Subject: Robot vacuum that also mops

Hello,

We sell household goods online and want our own floor robot that sweeps, vacuums and wet-wipes hard floors and thin rugs. We plan 60,000 a year. It is a low-price product, so cost matters a great deal.

It has to pass under furniture with 85 mm of clearance and turn on the spot between chair legs 350 mm apart (bristles may touch them). It should climb 12 mm door sills without the cloth, and fetch dust from at least 25 mm outside its own outline. It must turn away from furniture and stop at stairs. Empty, it should weigh under 3 kg.

The rating plate will say 28 W and 1,600 Pa, and one charge should give two hours of cleaning. Our repair partner stocks 14.8 V batteries, so please keep to that voltage. We need room for 200 ml of dust and 150 ml of water, and no puddle when the robot stands still.

Two accessories exist already. The dock gives 15 V at 0.8 A through two sprung contacts, 78 mm apart, that touch the robot from below; allow 7 mm of parking error each way. A night on it must be enough for a full charge. The cloth holder hooks into two slots in the underside, each 4.4 by 10.4 mm and 4 mm deep, 172 mm apart.

Returns eat our margin. Parcels get dropped, so the packed robot must survive 800 mm. Stock may lie for six months and must then wake on the dock. Customers must be able to clear hair from the main brush without tools, and change the battery and any other brush with a screwdriver.

It must pass EN 60335 for household appliances. How it is made, and by whom, is up to you.

Regards,
Product management

---

## What the brief means in numbers

With 200 ml of water and about 0.1 kg of dust, a 2.4 kg robot weighs 2.7 kg, or 26.5 N. Three load cases matter:

- **Set down hard, 10 g (assumed):** 2.7 × 9.81 × 10 / 2 = 132 N on one wheel.
- **12 mm sill:** the front support climbs first and tilts the body. The wheels then have to pull it up.
- **Parcel drop, 60 g (assumed):** every heavy piece pulls on its fixings.

## Layout

| Choice | Taken | Rejected, and why |
|---|---|---|
| Outline | Round, two drive wheels near the middle, caster in front | Square front: corners 124 mm ahead of the axle and inside a 175 mm turning radius leave 124 mm of half width. The wheel housings reach 129.5 mm. |
| Dust and water | One rear container | Two containers: a second wall and gap, 3 mm over 149 × 53 mm, cost 24 ml and need another latch. |
| Wheels | On sprung arms | Fixed: they lose the floor at the sill (below). |
| Water feed | Pump and check valve | Gravity drip: it also runs when the robot stands. |

The rear rim has a radius of 151 mm. The bumper's rubber strip has 153.5 mm, about a centre 1.5 mm further forward. The axle lies 3.4 mm behind the rear rim's centre, so the nose sweeps 158.4 mm, or 317 mm across.

The wheels set the height. A 65 mm tyre, 1.7 mm of room and a 2.5 mm housing reach 69.2 mm. The roof begins at 70.5 mm, and the top panel ends at 75.2 mm.

## Sprung wheels for the sill

With the caster 12 mm up and 100 mm ahead of the axle, the roller guard's flat, which ends 55 mm behind the axle, would sink 6.6 mm. It has 4.2 mm. Fixed wheels would lose their load to the guard, so each wheel hangs on an arm that can drop 29°, or 23 mm at the axle.

The arm is also the gearbox and swings about its motor's axis. A spring pulls a horn on it with about 11.7 N: 11.7 × 26.4 / 47.9 = 6.4 N at the tyre. The empty robot puts about 9 N on each wheel, so the arm rests on its upper stop on a flat floor.

Three 12:48 stages give 64:1. The motor's 3.5 mN m become 3.5 × 64 × 0.9³ = 163 mN m, at 5,000 / 64 = 78 rpm and 0.27 m/s. A thin rug at 0.1 of the weight needs 26.5 × 0.1 / 2 × 32.5 = 43 mN m. A square 12 mm edge under a full 12.3 N wheel load needs 12.3 × 32.5 × 0.78 = 310 mN m for a moment. The current limit allows 600.

At that limit the last pair of gears carries 0.6 / 0.0144 = 42 N. On 4 mm of face and module 0.6, with a form factor of about 0.3, that is 58 MPa in the acetal pinion, close to yield. The current limit therefore guards the teeth against a full stall, but with little to spare, as friction in the mesh adds to the load. Whether they last isn't shown: repeated sills have to be tried, with the limit lowered toward the 310 mN m that the edge needs.

The axle's bushes reach into the hub, and the wheel's load acts only 2.6 mm beyond the middle of the nearer one. Set down hard, that bush carries 132 × 8.5 / 5.9 = 190 N, or 12 MPa on 4 × 4 mm.

A full container pulls the centre of mass back. A 160 g steel bar over the caster moves it forward by 160 × 125 / 2,700 = 7 mm, to about 7 mm ahead of the axle. Without the bar it would lie over the axle. In the assumed parcel shock the bar pulls with 94 N. Two posts that stand 12.8 mm into it take the side load, and two screws hold it down.

## Brushes that can be cleaned

The roller works in a mouth 143 mm wide. Its motor gives 6 × 6.7 × 0.9³ = 29 mN m, or 1.8 N at the bristles. The guard comes off on two spring latches, and the roller tilts out of a flared square socket. Two wires across the mouth keep leads out.

The side brushes reach 66 mm from their axes, 34 mm past the rubber strip. Each is held by one screw. Their arms are soft, so that they fold at a sill.

## Suction and water

The 51 mm fan wheel runs at 18,000 rpm, or 48 m/s at its tips. 1,600 Pa is then 0.58 of ρu² (1.2 × 48²), which is reachable for a centrifugal wheel. Foam frames seal the container's two air openings.

The dust chamber is 148.8 × 46.4 × 38 mm below the filter, about 250 ml after draft. The tank runs round its back and sides. The check valve opens at 3 kPa, and 53 mm of water gives 0.5, so nothing runs until the pump does.

## Battery and dock

Four cells in series give 14.8 V, and at 2.6 Ah 38.5 Wh. Two hours at 28 W would need 56 Wh, more than even 3.5 Ah cells hold (52 Wh). Eight cells would cost and weigh twice as much. I keep four and accept an average of 19 W. For that the fan, the largest consumer at 14 W, has a slower setting for everyday cleaning, which the processor gives it over its speed wire. At 12,700 rpm instead of 18,000 it should take 14 × (12.7 / 18)³ = 4.9 W, and the whole robot 28 - 14 + 4.9 = 18.9 W. Suction falls with the square of the speed, to about 800 Pa; how much is really left and whether the charge lasts two hours have to be measured. 38.5 / 18.9 = 2.04 h leaves nothing for an ageing pack; if it falls short, 3.5 Ah cells must go in. Question to the buyer: are two hours at this gentler setting enough, if 28 W and 1,600 Pa belong to a strong setting that lasts 82 minutes?

The pack swings between 12 and 16.8 V and the dock gives 15, so the charger must step both up and down. It works without the processor and so wakes a flat pack. Switched off, the board draws 31 µA, 0.14 Ah in six months. Charging at 0.5 A takes 5.2 h plus the taper.

## Walls and stairs

The bumper moves back 4 mm against two springs (2.6 N together at the end, plus the switch levers) and trips one or both of two switches. Pads then meet stops on the chassis, so that a crash doesn't bottom the switches. Infrared boards look through a window in the bumper, and three more look down for stairs.

## Materials and processes

At 60,000 a year, moulds pay for every plastic piece. Most walls lean 0.6° or more and are 1.7 to 2.5 mm thick.

| Pieces | Material | Process |
|---|---|---|
| Chassis, battery hatch | flame-retardant ABS | injection moulding |
| Wheel covers, wheel arms, wheel hubs, guard, hood, ducts | ABS | injection moulding |
| Top shell, bumper | PC-ABS, for knocks | injection moulding |
| Container, tank cover, dust lid, latch, windows, top panel | PC | injection moulding |
| Wheel frames, roller gear case, axle gears | PA6-GF30 | injection moulding |
| Other gears | acetal against PA6 | injection moulding |
| Tyres, brush arms, roller blades | TPE | moulded onto their carriers |
| Filter seal, fill plug, pump sleeve; scraper | silicone; natural rubber | pressed |
| Air seals | foam | die-cut |
| Charging pads | brass C260, nickel-plated | stamped |
| Wheel axles, caster stem; guard wires | stainless steel 304 | headed; bent |
| Nose weight | mild steel, zinc-plated | sawn, drilled |

Motors, fan, pump, pack, switches, bushes, pins and screws are bought.

## Wiring, assembly, service

One main board lies over the battery, with sockets round its edges. Neighbouring plugs that fit each other's sockets have like pins, so a swap does no harm. The wheel leads have slack at the arms. The pump is fed through two spring pins, so the container pulls out without a plug.

The chassis takes pads, stair sensors, caster and weight first. Wheel modules, roller unit, fan, ducts and board follow, then container, top shell and bumper, and last guard, battery and side brushes. The battery comes out under a hatch with two screws. Its lead is long enough for that, and is then unplugged through the empty bay.

## Check against the brief

| Target | Verdict |
|---|---|
| 85 mm clearance | met, 75.2 mm |
| Turn within 350 mm | met, 317 mm |
| Under 3 kg | met by estimate, 2.4 kg |
| 12 mm sill | missed by the sum if both wheels meet a square edge together; a coarser tread has to be found by trial; the bumper clears 14.8 mm at its screw heads |
| 25 mm outside the outline | met diagonally ahead, 34 mm; not straight to the side, where the bristles end only 0.5 mm beyond the outline's widest point. Question to the buyer: is the diagonal reach enough? |
| Furniture, stairs | to be tested |
| 1,600 Pa | to be tested |
| 28 W | to be tested; motor ratings add up to 25.8 W, partly shaft power |
| Two hours | missed at a steady 28 W (82 min); to be tested at 19 W |
| 14.8 V | met |
| 200 ml dust, 150 ml water | met, about 250; about 200 by estimate, to be tested |
| No puddle | to be tested |
| Dock contacts, cloth slots | pads met: 78 mm apart, 11 and 9.5 mm from middle to edge against 7 mm of error; slots 4.4 × 10.4 × 4 mm, but 172.3 mm apart, so the holder's fit has to be tried |
| Overnight charge | met by calculation, 5.2 h plus the taper |
| 800 mm parcel drop | to be tested with the carton |
| Six months in stock | not shown: the main board takes 0.14 of 2.6 Ah, but the cells' self-discharge and the pack's own board come on top; the charge at dispatch has to be set from their sum |
| Cleaning, battery and brush change | met: two latches without tools, two hatch screws, one screw a side brush |
| EN 60335 | to be tested |
| Low price | not costed; moulds, bought parts and assembly have to be priced before release |

The sill is the weakest point. The caster's roller has a radius of only 11.3 mm, so a 40° ramp on the belly in front of it must first slide up the edge. At the drive wheels, a square edge asks for a friction coefficient of 1.2 if both wheels meet it together, so tread grooves and a slanting approach must help. Friction alone won't reach that on a hard, smooth sill: before release the grooves, now 0.8 mm deep, must become deep and wide enough for the tread to hook over the edge. Their size has to be found by trial, until a robot climbs the 12 mm sill, and the wheels may get louder. The model doesn't have this coarser tread yet. While the caster stands on the sill, the springs take only 2 × 6.4 N of the full robot's weight, and the guard's rear edge drags on the floor with about 8 N; stronger wheel springs have to be tried along with the tread. With a full container the caster carries only about 2 N, so a hard start can lift the nose, and the controller must limit the acceleration. No sensor looks for stairs behind, so it must also let the robot reverse only over floor it has just crossed. Neither rule is programmed yet. The roller doesn't float, so deep carpet will load it.

design.py (build123d, millimetres) builds the pieces and their assembly, and ends with product, the parts list, where each made piece names the folder of its shop programs. Its other words: bodies: what moves as one, the first standing still; joins: how the copies of a body hold; joints: a tree, each at 0 in the pose drawn; stops: copies that meet at the end of a range; couples: gears, screws, belts and cables; followers: pushed along until they touch; rolls: how it runs on the floor; springs: their two ends; cables: drawn only; order: each copy with the way it comes from, and how far; show: about six seconds of the product at work; along: threaded on before the wire is fixed; limbs: a latch, tab or flap that bends as part of its piece; yearly: how many are made in a year; spec: the ratings, loads, sizes and flows of such a product; drives: what moves each axis. Part 1 of 4:

FILE: design.py
"""Round robot vacuum and mop. The nose points to -y; left and right are -x and +x."""
import math
from functools import cache

from build123d import *


# Mouldings and screws
WALL, THIN, RIB, DRAFT, SEAM = 2.5, 1.8, 1.4, 0.6, 0.25
PLAY, PRESS, NIP = 0.2, 0.08, 0.04  # running play a side; interference on a diameter, and on a thin knurled or barbed pin
LEAD_IN = 0.3
SHUT = 3  # the lean of a window's edges, where the mould's halves shut on each other
VESTIGE = 0.6  # the room that is left over a gate
LARGE, LARGE_L, LARGE_PILOT, LARGE_CLEAR, LARGE_SEAT, LARGE_BOSS = 2.6, 8, 2.05, 2.9, 5.6, 5.6
SMALL, SMALL_L, SMALL_PILOT, SMALL_CLEAR, SMALL_SEAT, SMALL_BOSS = 2.2, 6.5, 1.75, 2.5, 4.6, 4.8
SMALL_WIDE = 2.7  # the clearance hole where two mouldings meet at several screws
SIDES = (-1, 1)

# Body
RADIUS, HEIGHT, RIM_R, FRONT_R = 151, 75.2, 150.6, 143.8
FLAT_R, NOSE_R, LEDGE_R = 126, 91, 136.5
BELLY, LEDGE_Z, RIM_Z, DECK = 10, 18, 24, 29  # heights of the belly, front ledge, rear rim and shell joint
FLOOR = BELLY + WALL
WAIST = [(FLAT_R, 4), (160, 13.8)]  # where the rear rim begins
ROOF, TOP, PANEL_R, EDGE_R = 70.5, 73, 133, 5  # the top and its panel
WELLS = [(-12.2, 0.7), *[(s * x, y) for x, y in ((58.5, -112.7), (138.5, 19.8), (114.7, 69.8)) for s in SIDES]]
WELL_D, WELL_Z = 7.2, 45
PAD_W, PAD_L, PAD_R, PAD_T, PAD_TAB, PAD_FOLD = 22, 19, 4, 0.3, 4, 3
PADS, PAD_Z = [(s * 39, -103.8) for s in SIDES], 11.2
APRON_W, APRON_BACK, APRON_FRONT, APRON_STEP = 53, -91.4, -116.5, 0.5  # the flat that carries the pads
MOP_SLOTS, MOP_SLOT = [(-84.5, 57.8), (87.8, 57.8)], (4.4, 10.4, 4)
CLIFFS = [(0, -135.7, 0), (-111.3, -80.7, -59), (111.3, -80.7, 59)]  # x, y, heading
CLIFF_L, CLIFF_W, CLIFF_Z, CLIFF_NECK, CLIFF_TOP, CLIFF_SLIT = 26, 8.6, 17, 20.5, 30.5, (1.2, 6)
CLIFF_FLOOR, CLIFF_STOP = CLIFF_Z + 1.3, (4.4, 3)  # the apertures: from the middle, width
HATCH, HATCH_SCREWS = (-64.5, 34, -81, -25), [(-41.2, -74.5), (27, -74.5)]
HATCH_TABS, HATCH_Z = (-38, 8), 19
PACK, PACK_AT, PACK_BAY, PACK_ROOF = (68, 37, 37), (-14.5, -50.5), (-49, 30.5, -69.8, -31.2), 50
PACK_HOLE, PACK_PLUG, RIB_Z = (24.9, -47), (10, 13.4), 18
# The steel bar that balances a full tank: 7/8 by 5/8 inch
WEIGHT, WEIGHT_Y, WEIGHT_BORE = (60, 22.225, 15.875), -121.4, (6, 13)
WEIGHT_POSTS = [(s * 14, WEIGHT_Y) for s in SIDES]

# Bumper
BUMPER_AT, BUMPER_Z, BUMPER_TRAVEL, BUMPER_IN, LIP_R = (0, -1.5), 17.7, 4, 148.8, 137
BUMPER_END = [(135, -0.4), (160, 6.5)]
RUBBER_R, RUBBER_Z, RUBBER_END = 153.5, (20, 27), -18.7
STRIP_R, STRIP_Z, STRIP_BOSS_R, STRIP_BOSS_Z, STRIP_ANGLES = 142.3, 15.7, 147.3, 27, (10.3, 46.3, 87.6)
STRIP_SLOT = 1  # the strip's four far holes are this much longer than wide
WINDOW_X, WINDOW_Z = 131, (51, 65)  # infrared window
HOOKS, HOOK_D = [(50.1, -131.3), (130.6, -49.7)], 3.8  # on the right
HOOK_FLANK, BUMPER_FLOAT, BUMPER_SWING = 20, 2.4, 5.8  # the inner slots' flanks; how far an outer hook moves sideways and back
BUFFER_X, BUFFER_Y, BUFFER_Z, BUFFER_D = 38, (-144, -128), 32.5, 6  # return springs
TOUCH_AT, PUSHER_X, PUSHER_Y = (73, -114.5), (65.8, 71), -124.45  # bumper switches
CRASH_X, CRASH_Y = (64.8, 67.2), -129.7  # the chassis's stops beside them
EYE_ANGLES, EYE_R, EYE_Z, EYE_BOARD = (-54, -31, 31, 54), 137, 58, (24, 7, 1)  # infrared boards
RAIL_R, RAIL_Z, RAIL_SCREW, CELL_FRONT, EYE_STOP = (135.3, 140.4), (52.7, 54.5, 62.5), (134, 22), 142.6, 3.2  # the rail that holds them

# Gear trains. Heights are measured from the motor's face.
FINE, COARSE, SHIFT, TOPPING, BACKLASH = 0.5, 0.6, 0.4, 0.15, 0.1
PINION, WHEEL, AXLE_TEETH, SIDE_TEETH, ROLLER_TEETH = 12, 48, 48, 36, 20
STAGE = FINE * (PINION + WHEEL) / 2
ARM_L = 2 * STAGE + COARSE * (PINION + AXLE_TEETH) / 2
SIDE_L = 2 * STAGE + COARSE * (PINION + SIDE_TEETH) / 2
IDLER_L = STAGE + COARSE * (PINION + SIDE_TEETH) / 2
DRIVE_L = IDLER_L + COARSE * (SIDE_TEETH + ROLLER_TEETH) / 2
CASE_R, CASE_H, LID_H, CASE_WALL = 14.5, 13, 15, 1.7
LAYERS = ((2.3, 4.9), (5.4, 8), (8.6, 12.6))
PIN_D, PIN_L, PIN_Z, PIN_BOSS, SPINDLE_D, SQUARE = 2, 14, 0.95, 4.2, 7, 5
FIRST_SEAT, SECOND_SEAT = 3.4, 4.9  # where the pins' bosses end
PIN_SEAT = PIN_D - NIP / 2  # a light press, which stands the pin upright until the lid holds it
PIN_SLOT = 0.4  # the lid's second seat is this much longer along the line of the pins
IDLER_HUB, IDLER_GATE = 8, 3.3  # its gate runs at that radius, in a groove of the lid
TAIL_SCREW = (-10.6, 0)
PINION_ENDS = [top + 0.3 for _, top in LAYERS[:2]]  # a pinion is pressed on flush with its shaft's end
# can, length, boss, boss height, shaft, shaft length, screws from the middle, thread
WHEEL_MOTOR, SIDE_MOTOR = (24.4, 30.8, 6.4, 1.5, 2, PINION_ENDS[0], 8.5, 2), (24.4, 12.3, 6, 1.2, 2, PINION_ENDS[0], 8.5, 2)
ROLLER_MOTOR = (27.7, 37.8, 10, 2, 2.3, PINION_ENDS[1], 8, 2.5)

# Wheel modules
TRACK, TYRE_D, TYRE_W, TREADS, HUB_D, HUB_W = 200, 65, 16, 40, 57, 14.4
AXLE_Z, ARM_X, ARM_R = TYRE_D / 2, 108.7, 16.9
AXLE_D, AXLE_HEAD, AXLE_END = 4, (6, 0.8), 3.4
AXLE_STEPS = (TRACK / 2 - ARM_X - HUB_W / 2, THIN + PLAY, CASE_H + 0.6)  # under its head, its shoulder, its tip
PIVOT_Y, PIVOT_Z, DROP = -44.5, 36, 29
ARM_TILT = math.degrees(math.asin((PIVOT_Z - AXLE_Z) / ARM_L))
AXLE_Y = PIVOT_Y + ARM_L * math.cos(math.radians(ARM_TILT))
ARM_EARS, EAR_D = [(44.4, s * 17.2) for s in SIDES], 5.2
SLEEVE_D, SLEEVE_L, TRUNNION_D, HORN_H, HORN_W, HORN_T, BUSH_BOSS = 28, 22, 6, 26.5, 6, 2.4, 8.1
WELL_IN, WELL_MID, WELL_OUT, WELL_FRONT, WELL_STEP, WELL_BACK = 90.5, 109.5, 127, -37.5, 21.5, 37.7
COVER_IN, COVER_FRONT, COVER_BACK = 66, -66, -21
COVER_SCREWS = [(81.4, -60.2, 17.8), (72.8, -27.6, 12.4), (129.4, -52.3, 20.3)]  # x, y, seat
FRAME_FRONT, FRAME_R, FRAME_LUGS, LUG_T = -61.5, 140.8, [(84, -10), (133.5, -25), (118, 29)], 2.5
SPRING_D, SPRING_END, SWITCH_T, SWITCH_PEG = 6.9, 21, 5.8, 1.9
FIN, FIN_Z = (0.8, 3, CASE_R - 1, 24), 3  # it stands upright when the arm has dropped
DROP_SWITCH_AT = (ARM_X + 1.2, PIVOT_Y + FIN[1] + 6.1)

# Caster
CASTER_AT, CASTER_WELL, CASTER_RIM, FORK_D, TRAIL, BARREL_D, BARREL_W, FORK_Z = (0, -105.3), 45, 48, 42.6, 9, 22.6, 21, 8
BARREL_GROOVE = (8, 1.5, 0.6)  # length, width, depth
MOUND_RAMP = [(-132, LEDGE_Z), (-122.5, BELLY)]  # the front of the well's rim, on which the nose slides up a step
FORK_TOP, FORK_ROOF, SOCKET_TOP, STEM_D, CASTER_AXLE = 31, 24.6, 43, 4, (3, 28)
WEIGHT_Z = FORK_TOP + 2 + WALL  # the roof of the caster's well

# Side brushes
BRUSH_AT, BRUSH_R, BRUSH_ARM, BRUSH_HUB, BRUSH_PHASE, BRUSH_Z = (87, -86.5), 66, 29.5, 25.5, 48.8, 6.8
DISH_R, DISH_Z, RING_D = 41.5, 16, 30
BRUSH_DROOP, TUFT_Z, TUFT_T = 17, 5.5, 1.8  # free, the bristles would end 5 below the floor
BRUSH_TIE = 19  # the bore of the ring that ties a brush's arms inside its hub
SIDE_TURN, SIDE_Z, SOCKET_Z = 10, 37, (10.2, 15.8)
SPINDLE_END = SIDE_Z - SOCKET_Z[1] - VESTIGE  # spindle and bearing end over the brush's gate
SIDE_EARS, SIDE_FEET = [(38.5, s * 13.7) for s in SIDES], [(-4, s * 18.5) for s in SIDES]

# Roller, hood and guard
ROLLER_X, ROLLER_Y, ROLLER_Z, CORE_D, CORE_X, COLLAR = 1.3, 33.5, 15, 16, (-63, 67.4), 2
ROW_L, BLADE_TWIST, ROW_TWIST, TUFTS, TUFT_PITCH, TUFT_TIP, CAP_D, JOURNAL = 63, 35, 60, 16, 3.93, (5.6, 3.5), 19, 11
BLADE_R, TUFT_R, CORE_BORE, TUFT_HOLE, PLUG_L = ROLLER_Z, ROLLER_Z + 1, 10.6, 2.4, 7  # the blades wipe the floor, and the tufts press on it by 1
GUARD, GUARD_Z, GUARD_FLAT, MOUTH = (-76.3, 85.3, 9.3, 64.8), 4.2, (19, 58), (-70, 72.6, 13, 48.7)
WIRES, WIRE_D, WIRE_Y = [ROLLER_X + s * 6 * TUFT_PITCH for s in SIDES], 0.9, (11.2, MOUTH[3] + 0.5)
GUARD_SCREWS = [(ROLLER_X + x, 57.6) for x in (-61.6, -22.2, 22.2, 61.6)]
BAR_X = (-66, 69.5)  # the ends of the guard's rear bar, half a millimetre clear of the sill's end walls
CLAMP_GATE = (ROLLER_X, GUARD_SCREWS[0][1])
GUARD_TABS, GUARD_LATCHES, LATCH_NOTCH, BAR_Z = (-48, 60.4), [ROLLER_X + s * 42.3 for s in SIDES], (27, 59.8), 9
STUB, CAP_KEY, MOTOR_SEAT, SCRAPER_PEGS = (3, 16), (3, 1.8), 1.5, [(x, 52.6) for x in (-45, 0, 45)]
CLIP_W, CLIP_T, CLIP_TOP, BARB_Z, BARB_SEAT = 14, 1.2, 20.6, 12.4, 63.5  # the guard's spring latches
BULGE = [(7.5, BELLY), (36, 2.4, 10), (46.6, BELLY)]
BULGE_ROOM = [(15.5, FLOOR + 1), (15.5, BELLY), (35.6, 4.4, 9), (44.4, BELLY + 0.6), (44.4, FLOOR + 1)]
HOOD_X, HOOD_R, HOOD_WALL, HOOD_BACK, THROAT, THROAT_Z = (-71, 75), 17.2, 2, 64, 41, (31.5, 42)
THROAT_END = HOOD_BACK + 0.1
HOOD_TOP = ROLLER_Z + HOOD_R + HOOD_WALL
HOOD_FEET, HOOD_FOOT_Z, HOOD_SCREWS = [(-28, 9.2), (18, 9.2)], 20, [(-58, 58.8), (48.5, 58.8)]
SILL = [(50.5, 11.2), (60.5, DECK)]  # the ramp up to the container
DRIVE_LEAN, DRIVE_EARS, DRIVE_SQUARE = 33, [(22.5, s * 14.2) for s in SIDES], (-2.2, -6.4)

# Fan and ducts
FAN_AT, FAN_D, FAN_Z, FAN_EYE, FAN_MOTOR, SNOUT, SNOUT_TOP = (42, -1.5), 58, (37, 55), 30, (22, 25), (55, 71, 41), 53
IMPELLER_D, SEAT_D, SEAT_Z = 51, 20, 22
DUCT_Z, DUCT_W, DUCT_D, DUCT_BACK, FOAM = (57, 59, 65.5, 67.5), 52, 44, 63.55, 3
DUCT_FEET, DUCT_FOOT_Z, DUCT_LUG = [(3, -7), (74.5, -14.5)], 38, (-50, 42)
EXHAUST_Y, EXHAUST_Z, EXHAUST_LUGS, VENTS = (41.2, 61.5), (34.6, 36.4, 53.2, 54.8), [(82.5, 36.5), (120, 36.5)], 4

# Container
BIN_FRONT, BIN_TOP, BIN_WALL, BIN_R, WING_R, WING_ANGLE = 65.6, 65, 2, 150.8, 148.4, 50.5
BIN_SIDE = [(100.5, BIN_FRONT), (102.1, 98.6), (108, 102.6), (108, 160)]
BIN_RAIL, RAIL_STEP = 2.3, DECK + 0.05  # the step that rides on the chassis: its width and height
DUST_X, DUST_BACK, DUST_R, FILTER_Z, FILTER, FILTER_FLOOR = 74.4, 114, 2, 50, (113, 35), 1.5
GASKET, LIP_Z, LIP_T, LIP_SET = (2, 3.2), 0.3, 0.5, 0.2  # the filter's seal: its rebate; its lip's edge, thickness and oversize
BEAD_Y, BEAD_Z, BEAD, BEAD_ARM = 90.8, 60, 0.2, (3, 1)  # the dust lid's catches
FILTER_AT, GRID, GRID_PITCH = (0, 89), (33, 14), (37.3, 17.5)
GRIP, GRIP_Z, TANK_RIBS = [(24, 125), (36, 150)], 22.5, 60
LATCH_AT, LATCH_W, LATCH_BACK = (0, 136.5), 17.2, 142
LATCH_FRONT, LATCH_Z, LATCH_TRAVEL, CATCH_Z, CATCH_PLAY, LATCH_SPRING, TONGUE = 125.1, 44, 3.2, 70, 0.05, 9, (24, 5.4)
GATE_RELIEF = (0.9, 6)  # room and width of the groove in the well's wall, in which the latch's gate runs
PUMP_AT, PUMP_Z, PUMP, PUMP_BAY, NOZZLES, FILL_AT, FILL_D = (-88, 80), 16, (15.5, 34), 90, [(s * 80, 71) for s in SIDES], (87, 92), 14
CONTACTS, CONTACT_Z, POGO_SCREW, FLAP_STUDS, FLAP_Z = (-93, -85), 35, (-92.5, 50), (-30, 0, 30), 47
PUMP_PORTS, SLEEVE, HOSE_D, HOSE_Z, GLAND_X, GLAND, NOZZLE_Z = ((4, 0), (0, 6.3)), (1.5, 6), 2.5, 61.5, -86, (11, 7), 26
PUMP_HATCH, VALVE_AT, VALVE_Z, VALVE = (-98.6, -78.4, 69.2, 89.3), (-81.2, 96.4), 15.5, (6, 12)
THIN_HOSE_D = 2  # to the near nozzle
DRAIN_AT = (-96.5, 71)  # of the pump's bay

# Electrics
BOARD_Z, BOARD_T, BOARD_X, BOARD_BACK, BOARD_FRONT = 56.5, 1.6, 62, -33, -118
BOARD_SIDE = [(BOARD_X, BOARD_BACK, 2), (BOARD_X, -96, 2), (40, BOARD_FRONT, 2)]
BOARD_POSTS, SPRUE_AT, BOARD_REST = [(-44, -62), (24, -62), (-14, -97), (14, -97)], (-48, -31.2), (49, -57, 26)
# Where the sockets stand along the main board's edges
SIDE_PLUGS = {"wheel": -44, "drop": -56.5, "brush": -65, "cliff": -74.5, "bumper": -85}
BACK_PLUGS = {"pump": -36, "roller": -22, "button": -8, "fan": 8}
FRONT_PLUGS = {"left eyes": -27.6, "left pad": -14.6, "beacon": -5.6, "front cliff": 5.6, "right pad": 14.6, "right eyes": 27.6}
EYE_PAIR, EYE_LEADS, KEY_LEADS, LEAD_PITCH = 6.7, (6.3, -1.8), (0, 10.5), 2.6
BEACON_PAIR, BEACON_LEADS = 5.4, (-5.4, 0)
BUTTON_AT, BUTTON_D, HALO_D, KEY_Z, KEY_BOARD, KEY_POSTS = (0, -75), 20, 25, 66.7, (42, 26, 1.2), (-17, 17)


# Sketches and features that the pieces share

def sin(degrees):
    return math.sin(math.radians(degrees))


def cos(degrees):
    return math.cos(math.radians(degrees))


def lean(height, angle=DRAFT):
    """How far a drafted wall moves over that height."""
    return height * math.tan(math.radians(angle))


def on_rim(r, angle, centre=(0, 0)):
    """The point at that angle from the nose."""
    return centre[0] + r * sin(angle), centre[1] - r * cos(angle)


def outline(*corners):
    """A polygon; a corner's third number is its radius."""
    with BuildSketch() as sketch:
        Polygon(*[c[:2] for c in corners], align=None)
        for x, y, r in (c for c in corners if len(c) == 3):
            fillet(sketch.vertices().sort_by_distance((x, y, 0))[0], r)
    return sketch.sketch


def symmetric(*right):
    return outline(*right, *[(-c[0], *c[1:]) for c in reversed(right)])


def rect(x0, x1, y0, y1, r=0):
    with BuildSketch() as sketch:
        with Locations(((x0 + x1) / 2, (y0 + y1) / 2)):
            RectangleRounded(abs(x1 - x0), abs(y1 - y0), r) if r else Rectangle(abs(x1 - x0), abs(y1 - y0))
    return sketch.sketch


def patch(width, length, *places, r=0):
    return Sketch([rect(x - width / 2, x + width / 2, y - length / 2, y + length / 2, r).face() for x, y, *_ in places or [(0, 0)]])


def disc(d, *places):
    with BuildSketch() as sketch:
        with Locations(*[p[:2] for p in places or [(0, 0)]]):
            Circle(d / 2)
    return sketch.sketch


def link(*eyes):
    """The outline round circles (x, radius) that lie on the x axis."""
    with BuildSketch() as sketch:
        with BuildLine():
            slopes = [math.degrees(math.asin((b[1] - a[1]) / (b[0] - a[0]))) for a, b in zip(eyes, eyes[1:])]
            turns = [180, *[90 + s for s in slopes], 0]
            on = lambda k, angle, side: (eyes[k][0] + eyes[k][1] * cos(angle), side * eyes[k][1] * sin(angle))
            for k in range(len(eyes) - 1):
                for side in SIDES:
                    Line(on(k, turns[k + 1], side), on(k + 1, turns[k + 1], side))
                    if k:
                        ThreePointArc(*[on(k, a, side) for a in (turns[k], (turns[k] + turns[k + 1]) / 2, turns[k + 1])])
            ThreePointArc(on(0, turns[1], 1), on(0, 180, 1), on(0, turns[1], -1))
            ThreePointArc(on(-1, turns[-2], 1), on(-1, 0, 1), on(-1, turns[-2], -1))
        make_face()
    return sketch.sketch


def oblong(d, more):
    """A hole of that diameter, drawn out along x."""
    return link((-more / 2, d / 2), (more / 2, d / 2))


def grown(sketch, by, corners=Kind.INTERSECTION):
    with BuildSketch() as result:
        add(sketch)
        offset(amount=by, kind=corners)
    return result.sketch


ACROSS = Plane.YZ  # sketches in (y, z), extruded along x
ALONG = Plane((0, 0, 0), x_dir=(-1, 0, 0), z_dir=(0, 1, 0))  # sketches in (-x, z), extruded along y


def prism(sketch, z0, z1, angle=DRAFT, plane=Plane.XY):
    """The sketch extruded from z0 to z1, narrowing by the draft angle on the way."""
    way, solids = math.copysign(1, z1 - z0), []
    for face in sketch.faces():
        solid = extrude(Pos(0, 0, z0) * face, abs(z1 - z0), dir=(0, 0, way), mode=Mode.PRIVATE).solid()
        if angle:
            solid = solid.draft([f for f in solid.faces() if abs(f.normal_at().Z) < 0.5], Plane((0, 0, z0), z_dir=(0, 0, way)), angle)
        solids.append(plane.location * solid)
    return Part(solids)


def post(d, places, z0, z1):
    """Round posts that stand on z0 and are d across at their tips."""
    return prism(disc(d + 2 * lean(abs(z1 - z0)), *places), z0, z1)


def drilled(d, places, z0, z1):
    return prism(disc(d, *places), z0, z1, 0)


def cored(d, places, mouth, end):
    """Holes that a drafted pin leaves, d across near their mouths."""
    return prism(disc(d + 0.06, *places), mouth, end)


def lead_in(d, places, mouth, way, size=LEAD_IN):
    """Chamfers for bores that begin at that height and run up (way = 1) or down (-1)."""
    return prism(disc(d + 2 * size, *places), mouth, mouth + way * (size + 0.1), 45)


def coved(room, mouth, wall):
    """A hollow that opens at that height, with its corners rounded by half the wall round it."""
    return Part([s.fillet(wall / 2, [e for e in s.edges() if abs(e.center().Z - mouth) > 0.1]) for s in room.solids()])


def turned(profile, at=(0, 0)):
    """A profile in (radius, z), revolved about the vertical through that point."""
    sketch = outline(*profile) if isinstance(profile, list) else profile
    return Part([Pos(*at) * Rot(0, 0, 90) * revolve(Plane.XZ * sketch, Axis.Z, mode=Mode.PRIVATE).solid()])


def pair(*parts):
    """Features of the right side, with their mirror images."""
    solids = [s for p in parts for s in p.solids()]
    return Part(solids + [s.mirror(Plane.YZ) for s in solids])


def build(*parts):
    add([s for p in parts for s in p.solids()])


def cut(*parts):
    add([s for p in parts for s in p.solids()], mode=Mode.SUBTRACT)


def less(part, *parts):
    return part.cut(*[s for p in parts for s in p.solids()])


def both(places):
    return [(s * p[0], *p[1:]) for s in SIDES for p in places]


def arm_at(side):
    return Plane((side * ARM_X, PIVOT_Y, PIVOT_Z), x_dir=(0, cos(ARM_TILT), -sin(ARM_TILT)), z_dir=(side, 0, 0)).location


def side_drive_at(side):
    way = Vector(side * cos(SIDE_TURN), sin(SIDE_TURN))
    return Plane(Vector(side * BRUSH_AT[0], BRUSH_AT[1], SIDE_Z) - way * SIDE_L, x_dir=way, z_dir=(0, 0, -1)).location


def spot(place, x=0, y=0, z=0):
    return tuple((place * Pos(x, y, z)).position)


DRIVE_WAY = Vector(0, sin(DRIVE_LEAN), -cos(DRIVE_LEAN))
DRIVE_AT = Plane(Vector(HOOD_X[0], ROLLER_Y, ROLLER_Z) - DRIVE_WAY * DRIVE_L, x_dir=DRIVE_WAY, z_dir=(-1, 0, 0)).location
ROLLER_AT = Plane((ROLLER_X, ROLLER_Y, ROLLER_Z), x_dir=(0, 0, -1), z_dir=(1, 0, 0)).location
ARM_EYES, SIDE_EYES = ((0, CASE_R), (ARM_L, ARM_R)), ((0, CASE_R), (2 * STAGE, CASE_R - 0.1), (SIDE_L, 13.3))
DRIVE_EYES = ((0, CASE_R), (STAGE, CASE_R + 0.2), (IDLER_L, 13.4), (DRIVE_L, 8.9))
ARM_STOP = spot(arm_at(1), *ARM_EARS[1])[2] + EAR_D / 2
FRAME_TOP = ARM_STOP + WALL
SPRING_X, SPRING_Y, SPRING_Z = spot(arm_at(1), HORN_W / 2, HORN_H, CASE_H - HORN_T / 2)
STRIP_SCREWS = both([on_rim(STRIP_BOSS_R, a, BUMPER_AT) for a in STRIP_ANGLES])
SIDE_POSTS = [spot(side_drive_at(s), *foot)[:2] for s in SIDES for foot in SIDE_FEET]
CLIFF_PLACES = [Pos(x, y) * Rot(0, 0, a) for x, y, a in CLIFFS]
RAIL_POSTS = both([on_rim(*RAIL_SCREW)])


# Chassis and its covers

def rear_half(back=0):
    return Pos(0, back) * symmetric(*WAIST, (160, 160))


def cliff_outlines(more):
    return [at * patch(CLIFF_L + 2 * more, CLIFF_W + 2 * more, r=2 + more) for at in CLIFF_PLACES]


def bin_outline(more=0, rail=0, r=BIN_R):
    """The container in plan, without its wings."""
    sides = symmetric(*[(x + rail, y) for x, y in BIN_SIDE])
    return (grown(sides, more) if more else sides) & disc(2 * r)


def wings(inner, angle, outer=158):
    return (disc(2 * outer) - disc(2 * inner)) & outline((0, 0), on_rim(300, 180 - angle), on_rim(300, 180 + angle))


def bay_outline(more=0, rail=0):
    return bin_outline(more, rail, 158) + wings(WING_R - more - 0.1, WING_ANGLE + 0.5 + 0.4 * more)


def under_rear(lift):
    slope = (RIM_Z - BELLY) / (RIM_R - FLAT_R)
    return turned([(FLAT_R - 2 / slope, BELLY + lift - 2), (159, BELLY + lift + slope * (159 - FLAT_R)), (159, 0), (FLAT_R - 2 / slope, 0)])


@cache
def under_belly(lift):
    """All that lies under the belly's slopes, raised by lift: rear bevel, side bevel and ledge, nose cone, brush dishes."""
    low, ledge, rear = BELLY + lift, LEDGE_Z + lift, prism(rear_half(), -1, 40, 0)
    bevel = turned([(FLAT_R, low), (LEDGE_R, ledge), (159, ledge), (159, 0), (FLAT_R, 0)])
    nose = turned([(NOSE_R, low), (LEDGE_R, ledge), (LEDGE_R + 3, ledge), (LEDGE_R + 3, 1), (NOSE_R, 1)]) & prism(outline((0, 0), on_rim(220, 45), on_rim(220, -45)), 0, 40, 0)
    apron = rect(lift - APRON_W, APRON_W - lift, -160, APRON_BACK - lift, 8 - lift) & disc(2 * (LEDGE_R + 0.4 - lift))
    ramp = outline((APRON_FRONT + lift, PAD_Z + lift + APRON_STEP), (APRON_FRONT - 30 + lift, PAD_Z + lift + 11), (APRON_FRONT - 30 + lift, 0), (APRON_FRONT + lift, 0))
    apron = less(prism(apron, ledge + 0.5, PAD_Z + lift, 4), prism(ramp, -60, 60, 0, ACROSS))
    r = CASTER_RIM / 2 - lift / 2
    mound = turned([(0, low + 0.2), (r, low + 0.2), (r + 0.1, low + 1.7), (r + 4.5, ledge + 0.3), (0, ledge + 0.3)], CASTER_AT)
    mound = less(mound, prism(Pos(0, lift) * outline(*MOUND_RAMP, (-LEDGE_R, BELLY), (-LEDGE_R, LEDGE_Z)), -CASTER_RIM, CASTER_RIM, 0, ACROSS))
    with BuildSketch() as dish:
        with BuildLine():
            ThreePointArc((DISH_R, low - 0.2), (30, DISH_Z + lift - 1.7), (RING_D / 2 - 1, DISH_Z + lift))
            Polyline((RING_D / 2 - 1, DISH_Z + lift), (0, DISH_Z + lift), (0, 2), (DISH_R, 2), (DISH_R, low - 0.2))
        make_face()
    return [under_rear(lift) & rear, less(bevel, rear), less(nose, apron, mound), *[less(turned(dish.sketch, at), apron) for at in both([BRUSH_AT])]]


def skin(plan):
    """The piece of the belly's skin that lies within that outline."""
    return less(less(prism(plan, BELLY, DECK, 0), *under_belly(0)), less(prism(rect(-150, 150, -120, 0), FLOOR, DECK + 1, 0), *under_belly(WALL)))


def chassis_outline(less_by):
    front = disc(2 * (FRONT_R - less_by)) + cliff_outlines(2.5 - less_by)[1:]
    scallops = disc(12.5 + 2 * less_by, *[(x, y + BUMPER_SWING / 2) for x, y in STRIP_SCREWS])
    return front - scallops + (disc(2 * (RIM_R - less_by)) & rear_half(less_by))


def cover_outline():
    return outline((COVER_IN, COVER_FRONT, 7), (150, COVER_FRONT), (150, WELL_FRONT), (WELL_IN, WELL_FRONT), (WELL_IN, COVER_BACK), (COVER_IN, COVER_BACK, 7))


def wheel_opening():
    return outline((COVER_IN, COVER_FRONT, 7), (150, COVER_FRONT), (150, WELL_FRONT), (WELL_OUT, WELL_FRONT), (WELL_OUT, WELL_STEP, 2), (WELL_MID, WELL_STEP),
                   (WELL_MID, WELL_BACK, 2), (WELL_IN, WELL_BACK, 2), (WELL_IN, COVER_BACK), (COVER_IN, COVER_BACK, 7))


def hatch_parts():
    """The hatch in plan, and the nib at its front edge."""
    return rect(*HATCH, 3) & disc(2 * NOSE_R - 1), rect(-7.3, 7.3, HATCH[2] - 0.6, HATCH[2] + 1)


def hatch_outline():
    plate, nib = hatch_parts()
    return plate + nib


def latch_windows():
    return prism(patch(CLIP_W + 0.8, 3.4, *[(-x, BARB_Z + 1.5) for x in GUARD_LATCHES]), BIN_FRONT + 1, 62, 0, ALONG)


def hatch_slots():
    return prism(patch(14.8, 7.4, *[(x, HATCH[3] + 0.2) for x in HATCH_TABS]), HATCH_Z + WALL + 1, FLOOR, SHUT)


def gate_grooves():
    """In the kerb of each wheel opening, over a lip that hides it, for the gate of the wheel cover."""
    flanks = prism(patch(6, 7, (COVER_IN - 1, PIVOT_Y)), DECK, BELLY + 1, SHUT)
    return pair(flanks & prism(rect(COVER_IN - SEAM - VESTIGE, WELL_IN, COVER_FRONT, COVER_BACK), DECK, BELLY + 1))


def ribs(*runs):
    """Straight ribs, each from one point to another."""
    return Sketch([(Pos(*p) * Rot(0, 0, math.degrees(math.atan2(q[1] - p[1], q[0] - p[0]))) * rect(0, math.dist(p, q), -RIB / 2, RIB / 2)).face() for p, q in runs])


def roller_opening():
    return prism(rect(GUARD[0] - 0.3, MOUTH[1] + 5.5, 15, SILL[0][0]), 2, FLOOR + 0.5, 0)


def tab_slots():
    """For the tabs of the roller guard and of the charging pads."""
    guard = [prism(s, x - 7, x + 7, 0, ACROSS) for x in GUARD_TABS for s in (rect(4, 9, 9, 13), outline((9, FLOOR), (12, FLOOR - 1), (12, 9), (16, 9), (16, 13), (9, 13)))]
    return [*guard, prism(patch(1, PAD_TAB + 0.4, *[(x + s * (PAD_W / 2 - 0.3), y) for x, y in PADS for s in SIDES]), BELLY, PAD_Z + WALL + 1, 0)]


def make_chassis():
    bay_wall, caster_roof, side_z, weight_seat = BIN_FRONT - 0.4 - WALL, WEIGHT_Z - WALL, SIDE_Z - LID_H, WEIGHT_Z + WEIGHT_BORE[1] - PLAY
    (sill_y, sill_z), (crest_y, _) = SILL
    sill_x = HOOD_X[0] + HOOD_WALL + 0.4, HOOD_X[1] - WALL - 0.4
    inside = disc(2 * (FRONT_R - WALL - 0.2))
    with BuildPart() as chassis:
        build(prism(chassis_outline(0), DECK, BELLY))
        cut(less(prism(chassis_outline(WALL), DECK + 1, FLOOR), *under_belly(WALL)))
        # Kerbs round the openings, and housings that stand on the floor
        build(pair(prism(grown(wheel_opening(), WALL + 0.2) & disc(2 * FRONT_R - 2), BELLY, DECK), prism(outline((FLAT_R, 2), (143, 6.9), (143, 11), (FLAT_R, 6.2)), BELLY, RIM_Z)),
              prism(bay_outline(WALL + 0.6) & disc(2 * RIM_R - 2), BELLY, DECK), *[prism(o, CLIFF_Z - 2, DECK) for o in cliff_outlines(WALL)])
        build(prism(grown(hatch_outline(), WALL + SEAM), BELLY, HATCH_Z + WALL), prism(grown(rect(*PACK_BAY, 1), WALL), HATCH_Z, PACK_ROOF + WALL),
              prism(disc(CASTER_WELL + 2 * WALL, CASTER_AT), BELLY, caster_roof + WALL), prism(disc(WELL_D + 2 * WALL, *WELLS), BELLY, WELL_Z + WALL),
              prism(patch(MOP_SLOT[0] + 3.4, MOP_SLOT[1] + 3.4, *MOP_SLOTS), BELLY, BELLY + MOP_SLOT[2] + THIN),
              prism(outline((sill_y, BELLY), (sill_y, sill_z + 1), (crest_y, DECK), (bay_wall + 1, DECK), (bay_wall + 1, BELLY)), -80, 80, 0, ACROSS) & prism(rect(*sill_x, 40, 70), BELLY, DECK))
        # Posts and seats for what goes inside
        build(post(LARGE_BOSS, [*both(FRAME_LUGS), POGO_SCREW], BELLY, DECK), post(LARGE_BOSS, HOOD_FEET, BELLY, HOOD_FOOT_Z), post(LARGE_BOSS, DUCT_FEET, BELLY, DUCT_FOOT_Z),
              post(LARGE_BOSS, EXHAUST_LUGS, BELLY, EXHAUST_Z[0]), post(LARGE_BOSS, HOOD_SCREWS, 20, HOOD_TOP - HOOD_WALL), post(SMALL_BOSS, SIDE_POSTS, BELLY, side_z),
              post(SMALL_BOSS, BOARD_POSTS[:2], PACK_ROOF + 1, BOARD_Z), post(3.8, [SPRUE_AT], PACK_ROOF + 1, BOARD_Z), post(SMALL_BOSS, BOARD_POSTS[2:], caster_roof + 1, BOARD_Z), post(8, [CASTER_AT], caster_roof + 1, SOCKET_TOP),
              prism(disc(SEAT_D, FAN_AT) - disc(SEAT_D - 4, FAN_AT), BELLY + 1, SEAT_Z), prism(patch(2.4, BOARD_REST[2], BOARD_REST), BELLY + 1, BOARD_Z),
              post(14.4, both([BRUSH_AT]), DISH_Z + 1, side_z), post(SMALL_BOSS, RAIL_POSTS, LEDGE_Z, RAIL_Z[0]), post(LARGE_BOSS - PLAY, WEIGHT_POSTS, caster_roof + 1, weight_seat),
              pair(prism(rect(BUFFER_X - 5.4, BUFFER_X + 5.4, -134.5, BUFFER_Y[1] + 2.2) - rect(BUFFER_X - 3.1, BUFFER_X + 3.1, -140, BUFFER_Y[1] - 0.17), 15, BUFFER_Z + 4),
                   prism(rect(BUFFER_X - 1, BUFFER_X + 1, -137, BUFFER_Y[1] + 1), 15, BUFFER_Z - BUFFER_D / 2),
                   *[prism(rect(x - 1.4, x + 1.4, TOUCH_AT[1] - 6, TOUCH_AT[1] + 2), 15, DECK) for x in (TOUCH_AT[0] - 3.25, TOUCH_AT[0] + 3.25)],
                   drilled(SWITCH_PEG, [(TOUCH_AT[0] + s * 3.25, TOUCH_AT[1]) for s in SIDES], DECK - 1, DECK + 5), prism(rect(*CRASH_X, CRASH_Y, CRASH_Y + 3.4), DECK, LEDGE_Z + 0.5),
                   prism(rect(CRASH_X[0] + 0.4, CRASH_X[1] - 0.4, CRASH_Y + 3, CRASH_Y + 12), LEDGE_Z, DECK - 1)))
        build(prism(ribs(((-WELL_IN, -16), (WELL_IN, -16)), ((-72, 1), WELLS[0]), (WELLS[0], DUCT_FEET[0]), *[((x, HATCH[3] + 1), (x, 4)) for x in (-60, -50, -24, 22, 62)], (FAN_AT, (FAN_AT[0], -68)),
                         ((HATCH[1] + 1, -34), (COVER_IN, -34)), ((HATCH[1] + 1, -57), (COVER_IN, -57)), ((-80, 1), (-72, 1))), BELLY + 1, RIB_Z),
              pair(prism(ribs(((WELL_IN, WELL_BACK), (WELL_IN, BIN_FRONT)), ((106, WELL_BACK), (106, 55)), ((WELL_IN, 47), (140, 47))), BELLY + 1, DECK - 3)))
        cut(*under_belly(0), drilled(2 * SIDE_EYES[-1][1] + 0.7, both([BRUSH_AT]), side_z, DECK + 1))
        build(prism(disc(RING_D, *both([BRUSH_AT])) - disc(BRUSH_HUB + 1.2, *both([BRUSH_AT])), LEDGE_Z + 0.4, DISH_Z - 2.5, 2),
              prism(outline(*BULGE, (BULGE[-1][0], BELLY + 1), (BULGE[0][0], BELLY + 1)), -WELL_IN - 1, GUARD[0] - 0.2, 0, ACROSS) & prism(rect(-WELL_IN - 0.1, GUARD[0] - 0.2, 0, 60), BELLY + 1, 0))
        # Openings and pockets
        cut(pair(prism(grown(wheel_opening(), SEAM) & inside, 2, DECK), prism(grown(cover_outline(), 0.1), BELLY, LEDGE_Z + WALL + 0.1),
                 post(LARGE_SEAT + 3, COVER_SCREWS[2:], BELLY, COVER_SCREWS[2][2] + CASE_WALL)), gate_grooves(), prism(bay_outline(0.45), 2, DECK))
        recess, nib = [prism(grown(plan, SEAM), BELLY - 1, top) for plan, top in zip(hatch_parts(), (HATCH_Z, HATCH_Z - WALL))]
        cut(coved(recess, BELLY - 1, WALL), nib, coved(prism(rect(*PACK_BAY), HATCH_Z - 1, PACK_ROOF), HATCH_Z - 1, WALL), hatch_slots(),
            prism(patch(*PACK_PLUG, PACK_HOLE, r=0.6), PACK_ROOF + 3, PACK_ROOF - 1, 0), coved(prism(disc(CASTER_WELL, CASTER_AT), BELLY - 1, caster_roof), BELLY - 1, WALL),
            prism(disc(WELL_D, *WELLS), BELLY - 1, WELL_Z), prism(patch(*MOP_SLOT[:2], *MOP_SLOTS), BELLY - 1, BELLY + MOP_SLOT[2]),
            *[prism(o, DECK, CLIFF_NECK) for o in cliff_outlines(0)], *[prism(o, BELLY, CLIFF_NECK) for o in cliff_outlines(0.25)])
        cut(roller_opening(), latch_windows(), *tab_slots(), prism(patch(CLIP_W + 1.4, 3, *[(x, BARB_SEAT - 1.5) for x in GUARD_LATCHES]), BELLY - 1, CLIP_TOP + 2),
            prism(outline((sill_y - 1, 8), (sill_y - 1, sill_z), (sill_y + 2, sill_z), (crest_y + 0.6, DECK - WALL), (70, DECK - WALL), (70, 8)), -80, 80, 0, ACROSS) & prism(rect(sill_x[0] + 2, sill_x[1] - 2, 40, bay_wall), 8, DECK),
            prism(outline(*BULGE_ROOM), -WELL_IN, GUARD[0], 0, ACROSS) & prism(rect(WALL - WELL_IN + 0.3, -70, 0, 60), FLOOR + 1, 0))
        build(prism(patch(1.8, 8, *[(PACK_AT[0] + PACK[0] / 2 + 1.1, y) for y in PACK_BAY[2:]]) & grown(rect(*PACK_BAY), 1), PACK_ROOF + 1, HATCH_Z))  # the pack's stops
        # The ramp's last rise, which backs the inlet seal
        build(prism(outline((crest_y, DECK - 1), (crest_y, DECK), (THROAT_END - 1.2, THROAT_Z[0] + 0.4), (THROAT_END - 0.2, THROAT_Z[0] + 0.4), (THROAT_END - 0.2, DECK - 1)), 0.5 - THROAT, THROAT - 0.5, 0, ACROSS))
        # Bosses for the covers' screws
        for x, y, seat in COVER_SCREWS:
            wall = min((COVER_IN - 1, y), (x, COVER_FRONT - 1), (x + 3, y - 1.2), key=lambda p: math.dist(p, (x, y)) if p[0] <= x or x > WELL_OUT else 99)
            web = Pos(x, y) * Rot(0, 0, math.degrees(math.atan2(wall[1] - y, wall[0] - x))) * link((0, LARGE_BOSS / 2), (math.dist(wall, (x, y)) - 1, 1.4))
            build(pair(prism(web, DECK, seat + CASE_WALL)))
        build(post(LARGE_BOSS, HATCH_SCREWS, HATCH_Z + 1, FLOOR + 1.9), post(SMALL_BOSS, [p for p in SIDE_POSTS if HATCH[0] < p[0] < HATCH[1] and p[1] > HATCH[2]], HATCH_Z + 1, 15.5),
              post(8, [CASTER_AT], caster_roof + 1, FORK_TOP + PLAY))
        cut(drilled(LARGE_CLEAR, WELLS, WELL_Z - 1, WELL_Z + 3), drilled(STEM_D + PLAY, [CASTER_AT], FORK_TOP, SOCKET_TOP + 1), drilled(11, both([BRUSH_AT]), BELLY, side_z + 1),
            *[cored(LARGE_PILOT, both([p]), p[2] + 1, DECK + 1) for p in COVER_SCREWS], cored(LARGE_PILOT, HATCH_SCREWS, FLOOR + 1, HATCH_Z + 3), cored(SMALL_PILOT, SIDE_POSTS, side_z, 16.9),
            cored(SMALL_PILOT, BOARD_POSTS, BOARD_Z, PACK_ROOF + 1), cored(SMALL_PILOT, RAIL_POSTS, RAIL_Z[0], RAIL_Z[0] - 7),
            *[cored(LARGE_PILOT, places, top, top - 7.5) for places, top in (([*both(FRAME_LUGS), POGO_SCREW], DECK), (HOOD_FEET, HOOD_FOOT_Z), (DUCT_FEET, DUCT_FOOT_Z), (EXHAUST_LUGS, EXHAUST_Z[0]),
                                                                             (HOOD_SCREWS, HOOD_TOP - HOOD_WALL), (WEIGHT_POSTS, weight_seat))])
    return chassis.part


def screw_seats(seats):
    """Bosses with counterbores for large screws (x, y, seat) that go in from below."""
    build(*[less(post(LARGE_SEAT + 2.6, [(x, y)], BELLY, z + CASE_WALL), *under_belly(0)) & prism(disc(2 * FRONT_R - 0.6), 0, DECK, 0) for x, y, z in seats])
    cut(*[p for x, y, z in seats for p in (post(LARGE_SEAT, [(x, y)], BELLY - 1, z), drilled(LARGE_CLEAR, [(x, y)], z - 1, z + 3))])


@cache
def make_right_wheel_cover():
    x_in, x_out = WELL_IN - WALL - 0.1, WELL_OUT + 0.1
    slope = ARM_TILT + DROP + math.degrees(math.asin((ARM_R - CASE_R) / ARM_L))
    with BuildPart() as cover:
        build(skin(grown(cover_outline(), -SEAM / 2) & disc(2 * FRONT_R - 0.4)))
        cut(prism(disc(2 * (FRONT_R + 2)) - disc(2 * (FRONT_R - WALL - 0.6)), LEDGE_Z + WALL, DECK, 0))
        screw_seats(COVER_SCREWS)
        # Lower halves of the arm's saddles, and the ribs that end its drop
        for plan, top in ((rect(x_in - 0.4, x_in + 2, PIVOT_Y - 14.5, PIVOT_Y + 14.5), DECK - 0.2), (rect(x_out, x_out + 2.4, PIVOT_Y - 3, PIVOT_Y + 3), PIVOT_Z - 2.2),
                          (rect(x_out, x_out + 2.4, PIVOT_Y + 2, PIVOT_Y + 6.5), DECK - 0.2), (patch(1.6, 7, (ARM_X + 4, WELL_FRONT - 3.8), (ARM_X + 11, WELL_FRONT - 3.8)), 19)):
            build(less(prism(plan, BELLY + 1, top), *under_belly(1)))
        cut(prism(disc(SLEEVE_D, (PIVOT_Y, PIVOT_Z)), x_in - 2, x_in + 4, 0, ACROSS), prism(disc(TRUNNION_D + 2 * PLAY, (PIVOT_Y, PIVOT_Z)), x_out - 1, x_out + 4, 0, ACROSS),
            prism(Pos(PIVOT_Y, PIVOT_Z) * Rot(0, 0, -slope) * rect(5, 30, -CASE_R, 0), ARM_X - 0.5, ARM_X + LID_H + 0.5, 0, ACROSS))
    return cover.part


def make_left_wheel_cover():
    with BuildPart() as cover:
        add(mirror(make_right_wheel_cover(), Plane.YZ, mode=Mode.PRIVATE))
    return cover.part


def make_battery_hatch():
    with BuildPart() as hatch:
        build(skin(hatch_outline()))
        screw_seats([(x, y, FLOOR + 0.2) for x, y in HATCH_SCREWS])
        for x in HATCH_TABS:
            build(prism(outline((-2.4, -1), (0, -1), (0, 0.15), (2.4, 0.15), (2.4, 1.8), (-2.4, 1.8)), x - 6.4, x + 6.4, 0, ACROSS).moved(Pos(0, HATCH[3], FLOOR)))
    return hatch.part

def make_charging_pad(folded=True):
    """Its two tabs pass through the belly and are folded over inside."""
    r, edge, top = PAD_T, PAD_W / 2, WALL + 2 * PAD_T
    tip = [(edge, top, 2 * r), (edge - PAD_T - PAD_FOLD, top), (edge - PAD_T - PAD_FOLD, top - PAD_T), (edge - PAD_T, top - PAD_T, r)]
    rise = top + PAD_FOLD - (2 - math.pi / 2) * 1.5 * r
    with BuildPart() as pad:
        build(prism(patch(PAD_W, PAD_L, r=PAD_R) - patch(2, PAD_TAB + 1, (-edge, 0), (edge, 0), r=0.2), 0, PAD_T, 0))
        tab = outline((edge - 2, 0), (edge, 0, 2 * r), *(tip if folded else [(edge, rise), (edge - PAD_T, rise)]), (edge - PAD_T, PAD_T, r), (edge - 2, PAD_T))
        build(pair(prism(tab, -PAD_TAB / 2, PAD_TAB / 2, 0, Plane.XZ)))
    return pad.part


def cliff_room(less_by=0, short=0):
    return patch(CLIFF_L - 2.6 - 2 * (less_by + short), CLIFF_W - 2.6 - 2 * less_by, r=0.8)


def make_cliff_window():
    """A cup that infrared passes. The baffle's blade fills its slit, and parts the pane in two."""
    with BuildPart() as cup:
        build(prism(patch(CLIFF_L - PLAY, CLIFF_W - PLAY, r=2), DECK, CLIFF_Z), prism(patch(CLIFF_L + 2, CLIFF_W + 1.8, r=2), DECK, CLIFF_TOP + 1, 0))
        cut(prism(cliff_room(), CLIFF_TOP, CLIFF_FLOOR), prism(patch(CLIFF_SLIT[0], CLIFF_SLIT[1] - 0.3), CLIFF_Z - 1, CLIFF_FLOOR, 0), prism(patch(EYE_BOARD[0] + 0.2, EYE_BOARD[1] + 0.2), CLIFF_TOP, CLIFF_TOP + 2, 0))
    return cup.part


def make_cliff_baffle():
    """Two black tubes, for lamp and detector. Their apertures lie toward the middle, so that the two views cross at the floor."""
    (x, stop), (blade, width), rim = CLIFF_STOP, CLIFF_SLIT, CLIFF_TOP - 1.5
    with BuildPart() as baffle:
        build(prism(cliff_room(0.1, VESTIGE), rim, CLIFF_FLOOR), prism(patch(1.6, width - 0.2), rim, CLIFF_TOP, 0), prism(patch(blade - 0.05, width - 0.5), CLIFF_FLOOR, CLIFF_Z, 0))
        cut(prism(cliff_room(1.3, VESTIGE) - patch(1.6, CLIFF_W), rim, CLIFF_FLOOR + 1.2), prism(patch(stop, stop, *both([(x, 0)]), r=0.5), CLIFF_FLOOR, CLIFF_FLOOR + 2, 0))
    return baffle.part


def make_sensor_rail():
    """A black cell for each board. The eyes look through slits, which keep the window's glare off their detectors; a fin parts the two receivers at the nose."""
    (inner, outer), (foot, floor, top), (length, _, thick), r = RAIL_R, RAIL_Z, EYE_BOARD, EYE_R
    half, sector = length / 2, outline((0, 0), on_rim(320, -EYE_ANGLES[-1]), on_rim(320, EYE_ANGLES[-1]))
    block = rect(-half - 1.6, half + 1.6, -CELL_FRONT, thick + 1.2 - r)
    chambers = lambda front: rect(1 - half, half - 1, -front, -r) - patch(2, 2 * CELL_FRONT + 4)
    board = rect(-half - 0.15, half + 0.15, -r - 0.1, thick + 0.2 - r) + rect(1 - half, half - 1, -r, 5 - r)
    eye = board + chambers(CELL_FRONT - 1.4) + patch(EYE_STOP, 4, *both([(EYE_PAIR, -CELL_FRONT)]))
    with BuildPart() as rail:
        angle = [(inner, foot), (outer, foot), (outer - 0.1, top - 2), (outer - RIB + 0.1, top - 2), (outer - RIB, floor, RIB / 2), (inner, floor)]
        build(turned(angle) & prism(sector, foot, top), prism(disc(7, *RAIL_POSTS), foot, floor, 0),
              *[Rot(0, 0, a) * prism(block, foot, top) for a in (0, *EYE_ANGLES)])
        cut(*[Rot(0, 0, a) * prism(eye, top, floor) for a in EYE_ANGLES], prism(board + chambers(CELL_FRONT + 1), top, floor), drilled(SMALL_CLEAR, RAIL_POSTS, foot, floor))
    return rail.part


def make_nose_weight():
    (length, width, high), (bore, depth) = WEIGHT, WEIGHT_BORE
    with BuildPart() as weight:
        build(prism(patch(length, width), 0, high, 0))
        cut(*[turned([(0, 0), (bore / 2, 0), (bore / 2, depth), (LARGE_CLEAR / 2, depth + 0.3 * (bore - LARGE_CLEAR)), (LARGE_CLEAR / 2, high), (0, high)], (x, 0)) for x, _ in WEIGHT_POSTS])
    return weight.part


# Top

def eye_at(angle):
    return Rot(0, 0, angle) * Pos(0, -EYE_R, EYE_Z)


def hook_slots():
    """The inner hooks' flanks centre the bumper. Pushed from the side, it swings about the far outer hook, which slides on its flat seat, and presses the near switch."""
    hook = HOOK_D / 2
    flank = lambda y: (hook / cos(HOOK_FLANK) + 0.05 + y * sin(HOOK_FLANK) / cos(HOOK_FLANK), y)
    inner = outline(flank(-hook), flank(hook + BUMPER_TRAVEL), (-2 * hook, hook + BUMPER_TRAVEL), (-2 * hook, -hook))
    outer = rect(-hook - BUMPER_FLOAT, 10, -hook, hook + BUMPER_SWING)
    return pair(*[prism(Pos(*at) * slot, ROOF - 1.5, TOP + 1, 0) for at, slot in zip(HOOKS, (inner, outer))])


def make_top_shell():
    edge_z, roof_lip = HEIGHT - EDGE_R, BIN_TOP + BIN_WALL + 0.3
    in_rear, in_front, step = RIM_R - 2.1, FRONT_R - WALL, PANEL_R + 0.3
    catch = LATCH_FRONT + TONGUE[1] - lean(CATCH_Z - LATCH_Z) + CATCH_PLAY
    with BuildPart() as shell:
        build(turned([(0, DECK), (FRONT_R - lean(edge_z - DECK), DECK), (FRONT_R, edge_z), (FRONT_R - 0.1, TOP, 1), (0, TOP)]),
              turned([(step, DECK), (RADIUS - lean(edge_z - DECK), DECK), (RADIUS, edge_z), (RADIUS - 0.06, HEIGHT, EDGE_R - 0.2), (step + 0.1, HEIGHT), (step, TOP)]) & prism(rear_half(-0.3), HEIGHT + 1, DECK - 1))
        cut(turned([(0, DECK - 1), (in_front, DECK - 1), (in_front - lean(ROOF - DECK), ROOF, WALL / 2), (0, ROOF)]),
            turned([(in_rear, DECK - 1), (in_rear - lean(TOP - DECK), TOP, 2.6), (step + 2.3, TOP), (step + 2.2, ROOF), (step - 5, ROOF), (step - 5, DECK - 1)]) & prism(rear_half(2), DECK - 2, TOP + 1))
        # The container's bay, with guide ribs and the latch's catch under its roof
        build(prism((bay_outline(3.4, BIN_RAIL) & disc(2 * RADIUS - 2)) - rect(-DUCT_W - 4, DUCT_W + 4, 50, 80), TOP, DECK))
        cut(prism(bay_outline(0.75, BIN_RAIL), DECK - 1, roof_lip), prism(bin_outline(0.33, BIN_RAIL, step + 2.1), roof_lip - 1, ROOF),
            less(prism(bin_outline(0.33, BIN_RAIL, in_rear - 0.6), roof_lip - 1, TOP), prism(disc(2 * step + 4.6), ROOF, TOP + 1, 0), turned([(in_rear - 3, TOP + 0.1), (in_rear, TOP - 3), (160, TOP - 3), (160, TOP + 0.1)])),
            prism(rect(CONTACTS[0] - 6, -DUCT_W, 55, 70), DECK - 1, CONTACT_Z + 4), prism(rect(DUCT_W, HOOD_X[1] + 1, 55, 70), DECK - 1, CONTACT_Z + 4))
        build(prism(patch(1.4, 52, *[(x, 94) for x in (-60, -24, 24, 60)]), ROOF + 0.5, roof_lip), prism(rect(-15, 15, catch - lean(TOP - CATCH_Z), catch + 2) + [rect(s * 7, s * 8.4, catch + 1, in_rear + 0.3) for s in SIDES], TOP, roof_lip),
              prism(ribs(*[((x, -100), (x, 58)) for x in (-64, -30, 30, 64)], *[((-69, y), (69, y)) for y in (-96, -50, -20, 12, 44)]), ROOF + 0.5, DUCT_Z[3] + 0.5),
              pair(*[prism(patch(w, 2.2, (x + dx, y + dy)), ROOF + 0.5, z + SWITCH_T + 0.1) for (x, y), dx, dy, w, z in ((TOUCH_AT, -4.8, 0.3, 3, DECK), (DROP_SWITCH_AT, 0, -2.4, 6.4, FRAME_TOP))]),
              post(LARGE_BOSS, WELLS, TOP, WELL_Z + WALL), post(SMALL_BOSS, [(BUTTON_AT[0] + x, BUTTON_AT[1]) for x in KEY_POSTS], ROOF + 0.5, KEY_Z))
        # The catch's chamfer, notches for the sensors' cells and the bumper's springs, exhaust vents
        cut(prism(outline((catch - 1, roof_lip + 1.6), (catch + 1.6, roof_lip - 1), (catch - 1, roof_lip - 1)), -16, 16, 0, ACROSS),
            *[Rot(0, 0, a) * prism(rect(-17, 17, -150, -EYE_R - 2.3), DECK - 1, WINDOW_Z[1]) for a in (0, *EYE_ANGLES)],
            prism(patch(13, 14, *both([(BUFFER_X, -138)])), DECK - 1, BUFFER_Z + 4.5),
            prism(patch(22, 3.2, *[(141, EXHAUST_Y[0] + 3.4 + 4.5 * k) for k in range(VENTS)]), DECK - 1, EXHAUST_Z[2]))
        cut(cored(LARGE_PILOT, WELLS, WELL_Z + WALL, WELL_Z + 14), cored(SMALL_PILOT, [(BUTTON_AT[0] + x, BUTTON_AT[1]) for x in KEY_POSTS], KEY_Z, TOP + 1), drilled(HALO_D, [BUTTON_AT], ROOF - 1, TOP + 1),
            prism(patch(2 * VESTIGE, 2.5, (BUTTON_AT[0] + HALO_D / 2, BUTTON_AT[1])), ROOF - 1, TOP + 1, 0), drilled(5.3, [(0, 0), (0, 30)], ROOF - 1, TOP + 1), hook_slots())
    return shell.part


def make_top_panel():
    with BuildPart() as panel:
        build(turned([(0, TOP), (PANEL_R, TOP), (PANEL_R - 0.1, HEIGHT, 0.8), (0, HEIGHT)]), drilled(5, [(0, 0), (0, 30)], TOP, ROOF + 0.2))
        cut(drilled(HALO_D + PLAY, [BUTTON_AT], TOP - 1, HEIGHT + 1))
    return panel.part


def make_light_guide():
    with BuildPart() as ring:
        build(prism(disc(HALO_D - 0.16) - disc(BUTTON_D + 2 * PLAY), 0, HEIGHT - ROOF))
    return ring.part


def make_button():
    """It rests on the switch; its flange stays clear of the light guide, so that no tolerance holds the switch down."""
    high, stem, flange = HEIGHT - ROOF, KEY_Z + 4.3 - ROOF, -2 * PLAY
    with BuildPart() as button:
        build(turned([(0, stem), (1.4, stem), (1.5, high - THIN), (BUTTON_D / 2 - 1.6, high - THIN), (BUTTON_D / 2 - 1.5, flange - 1.1), (BUTTON_D / 2 + 1.2, flange - 1.1), (BUTTON_D / 2 + 1.2, flange),
                      (BUTTON_D / 2, flange), (BUTTON_D / 2 - 0.1, high, 0.8), (0, high)]))
    return button.part


# Bumper

def front_half():
    return symmetric((160, -170), *BUMPER_END[::-1])


def bumper_face(z, inside=False):
    """The radius of the bumper's wall at that height."""
    return BUMPER_IN - lean(z - BUMPER_Z) if inside else RADIUS - lean(HEIGHT - EDGE_R - z)


def window_opening():
    return prism(rect(-WINDOW_X, WINDOW_X, *WINDOW_Z), -170, -50, 0, ALONG)


def make_bumper():
    lip = TOP + PLAY
    with BuildPart() as bumper:
        build(turned([(BUMPER_IN, BUMPER_Z), (bumper_face(BUMPER_Z), BUMPER_Z), (RADIUS, HEIGHT - EDGE_R), (RADIUS - 0.06, HEIGHT, EDGE_R - 0.2), (LIP_R, HEIGHT), (LIP_R, lip), (bumper_face(lip, True), lip, 2.4)], BUMPER_AT)
              & prism(front_half(), HEIGHT + 1, BUMPER_Z - 1))
        cut(window_opening(), prism(symmetric((bumper_face(STRIP_BOSS_Z, True) + 0.05, STRIP_BOSS_Z), (bumper_face(lip, True) + 0.05, lip, 2.3)), BUMPER_AT[1] - 3.3, 20, 0, ALONG))
        # Bosses for the strip, hooks, spring seats, and the switches' pushers, on pads that meet the chassis before a switch bottoms
        build(post(SMALL_BOSS, STRIP_SCREWS, STRIP_BOSS_Z, BUMPER_Z), drilled(HOOK_D, both(HOOKS), lip + 0.5, ROOF + PLAY),
              pair(prism(rect(BUFFER_X - 3.5, BUFFER_X + 3.5, -150, BUFFER_Y[0] + 0.04), BUFFER_Z + 3.5, BUFFER_Z - 3), prism(rect(*PUSHER_X, PUSHER_Y - THIN, PUSHER_Y) + rect(PUSHER_X[0] + 1.5, PUSHER_X[1] - 1.5, -140, PUSHER_Y - 1), DECK + 5, DECK + 1),
                   prism(rect(*PUSHER_X, -140, CRASH_Y - BUMPER_TRAVEL + lean(5)), DECK + 5, LEDGE_Z + 1))
              & prism(disc(2 * RADIUS - 2.5, BUMPER_AT), 0, HEIGHT, 0))
        cut(cored(SMALL_PILOT, STRIP_SCREWS, BUMPER_Z, STRIP_BOSS_Z - 1.5))
    return bumper.part
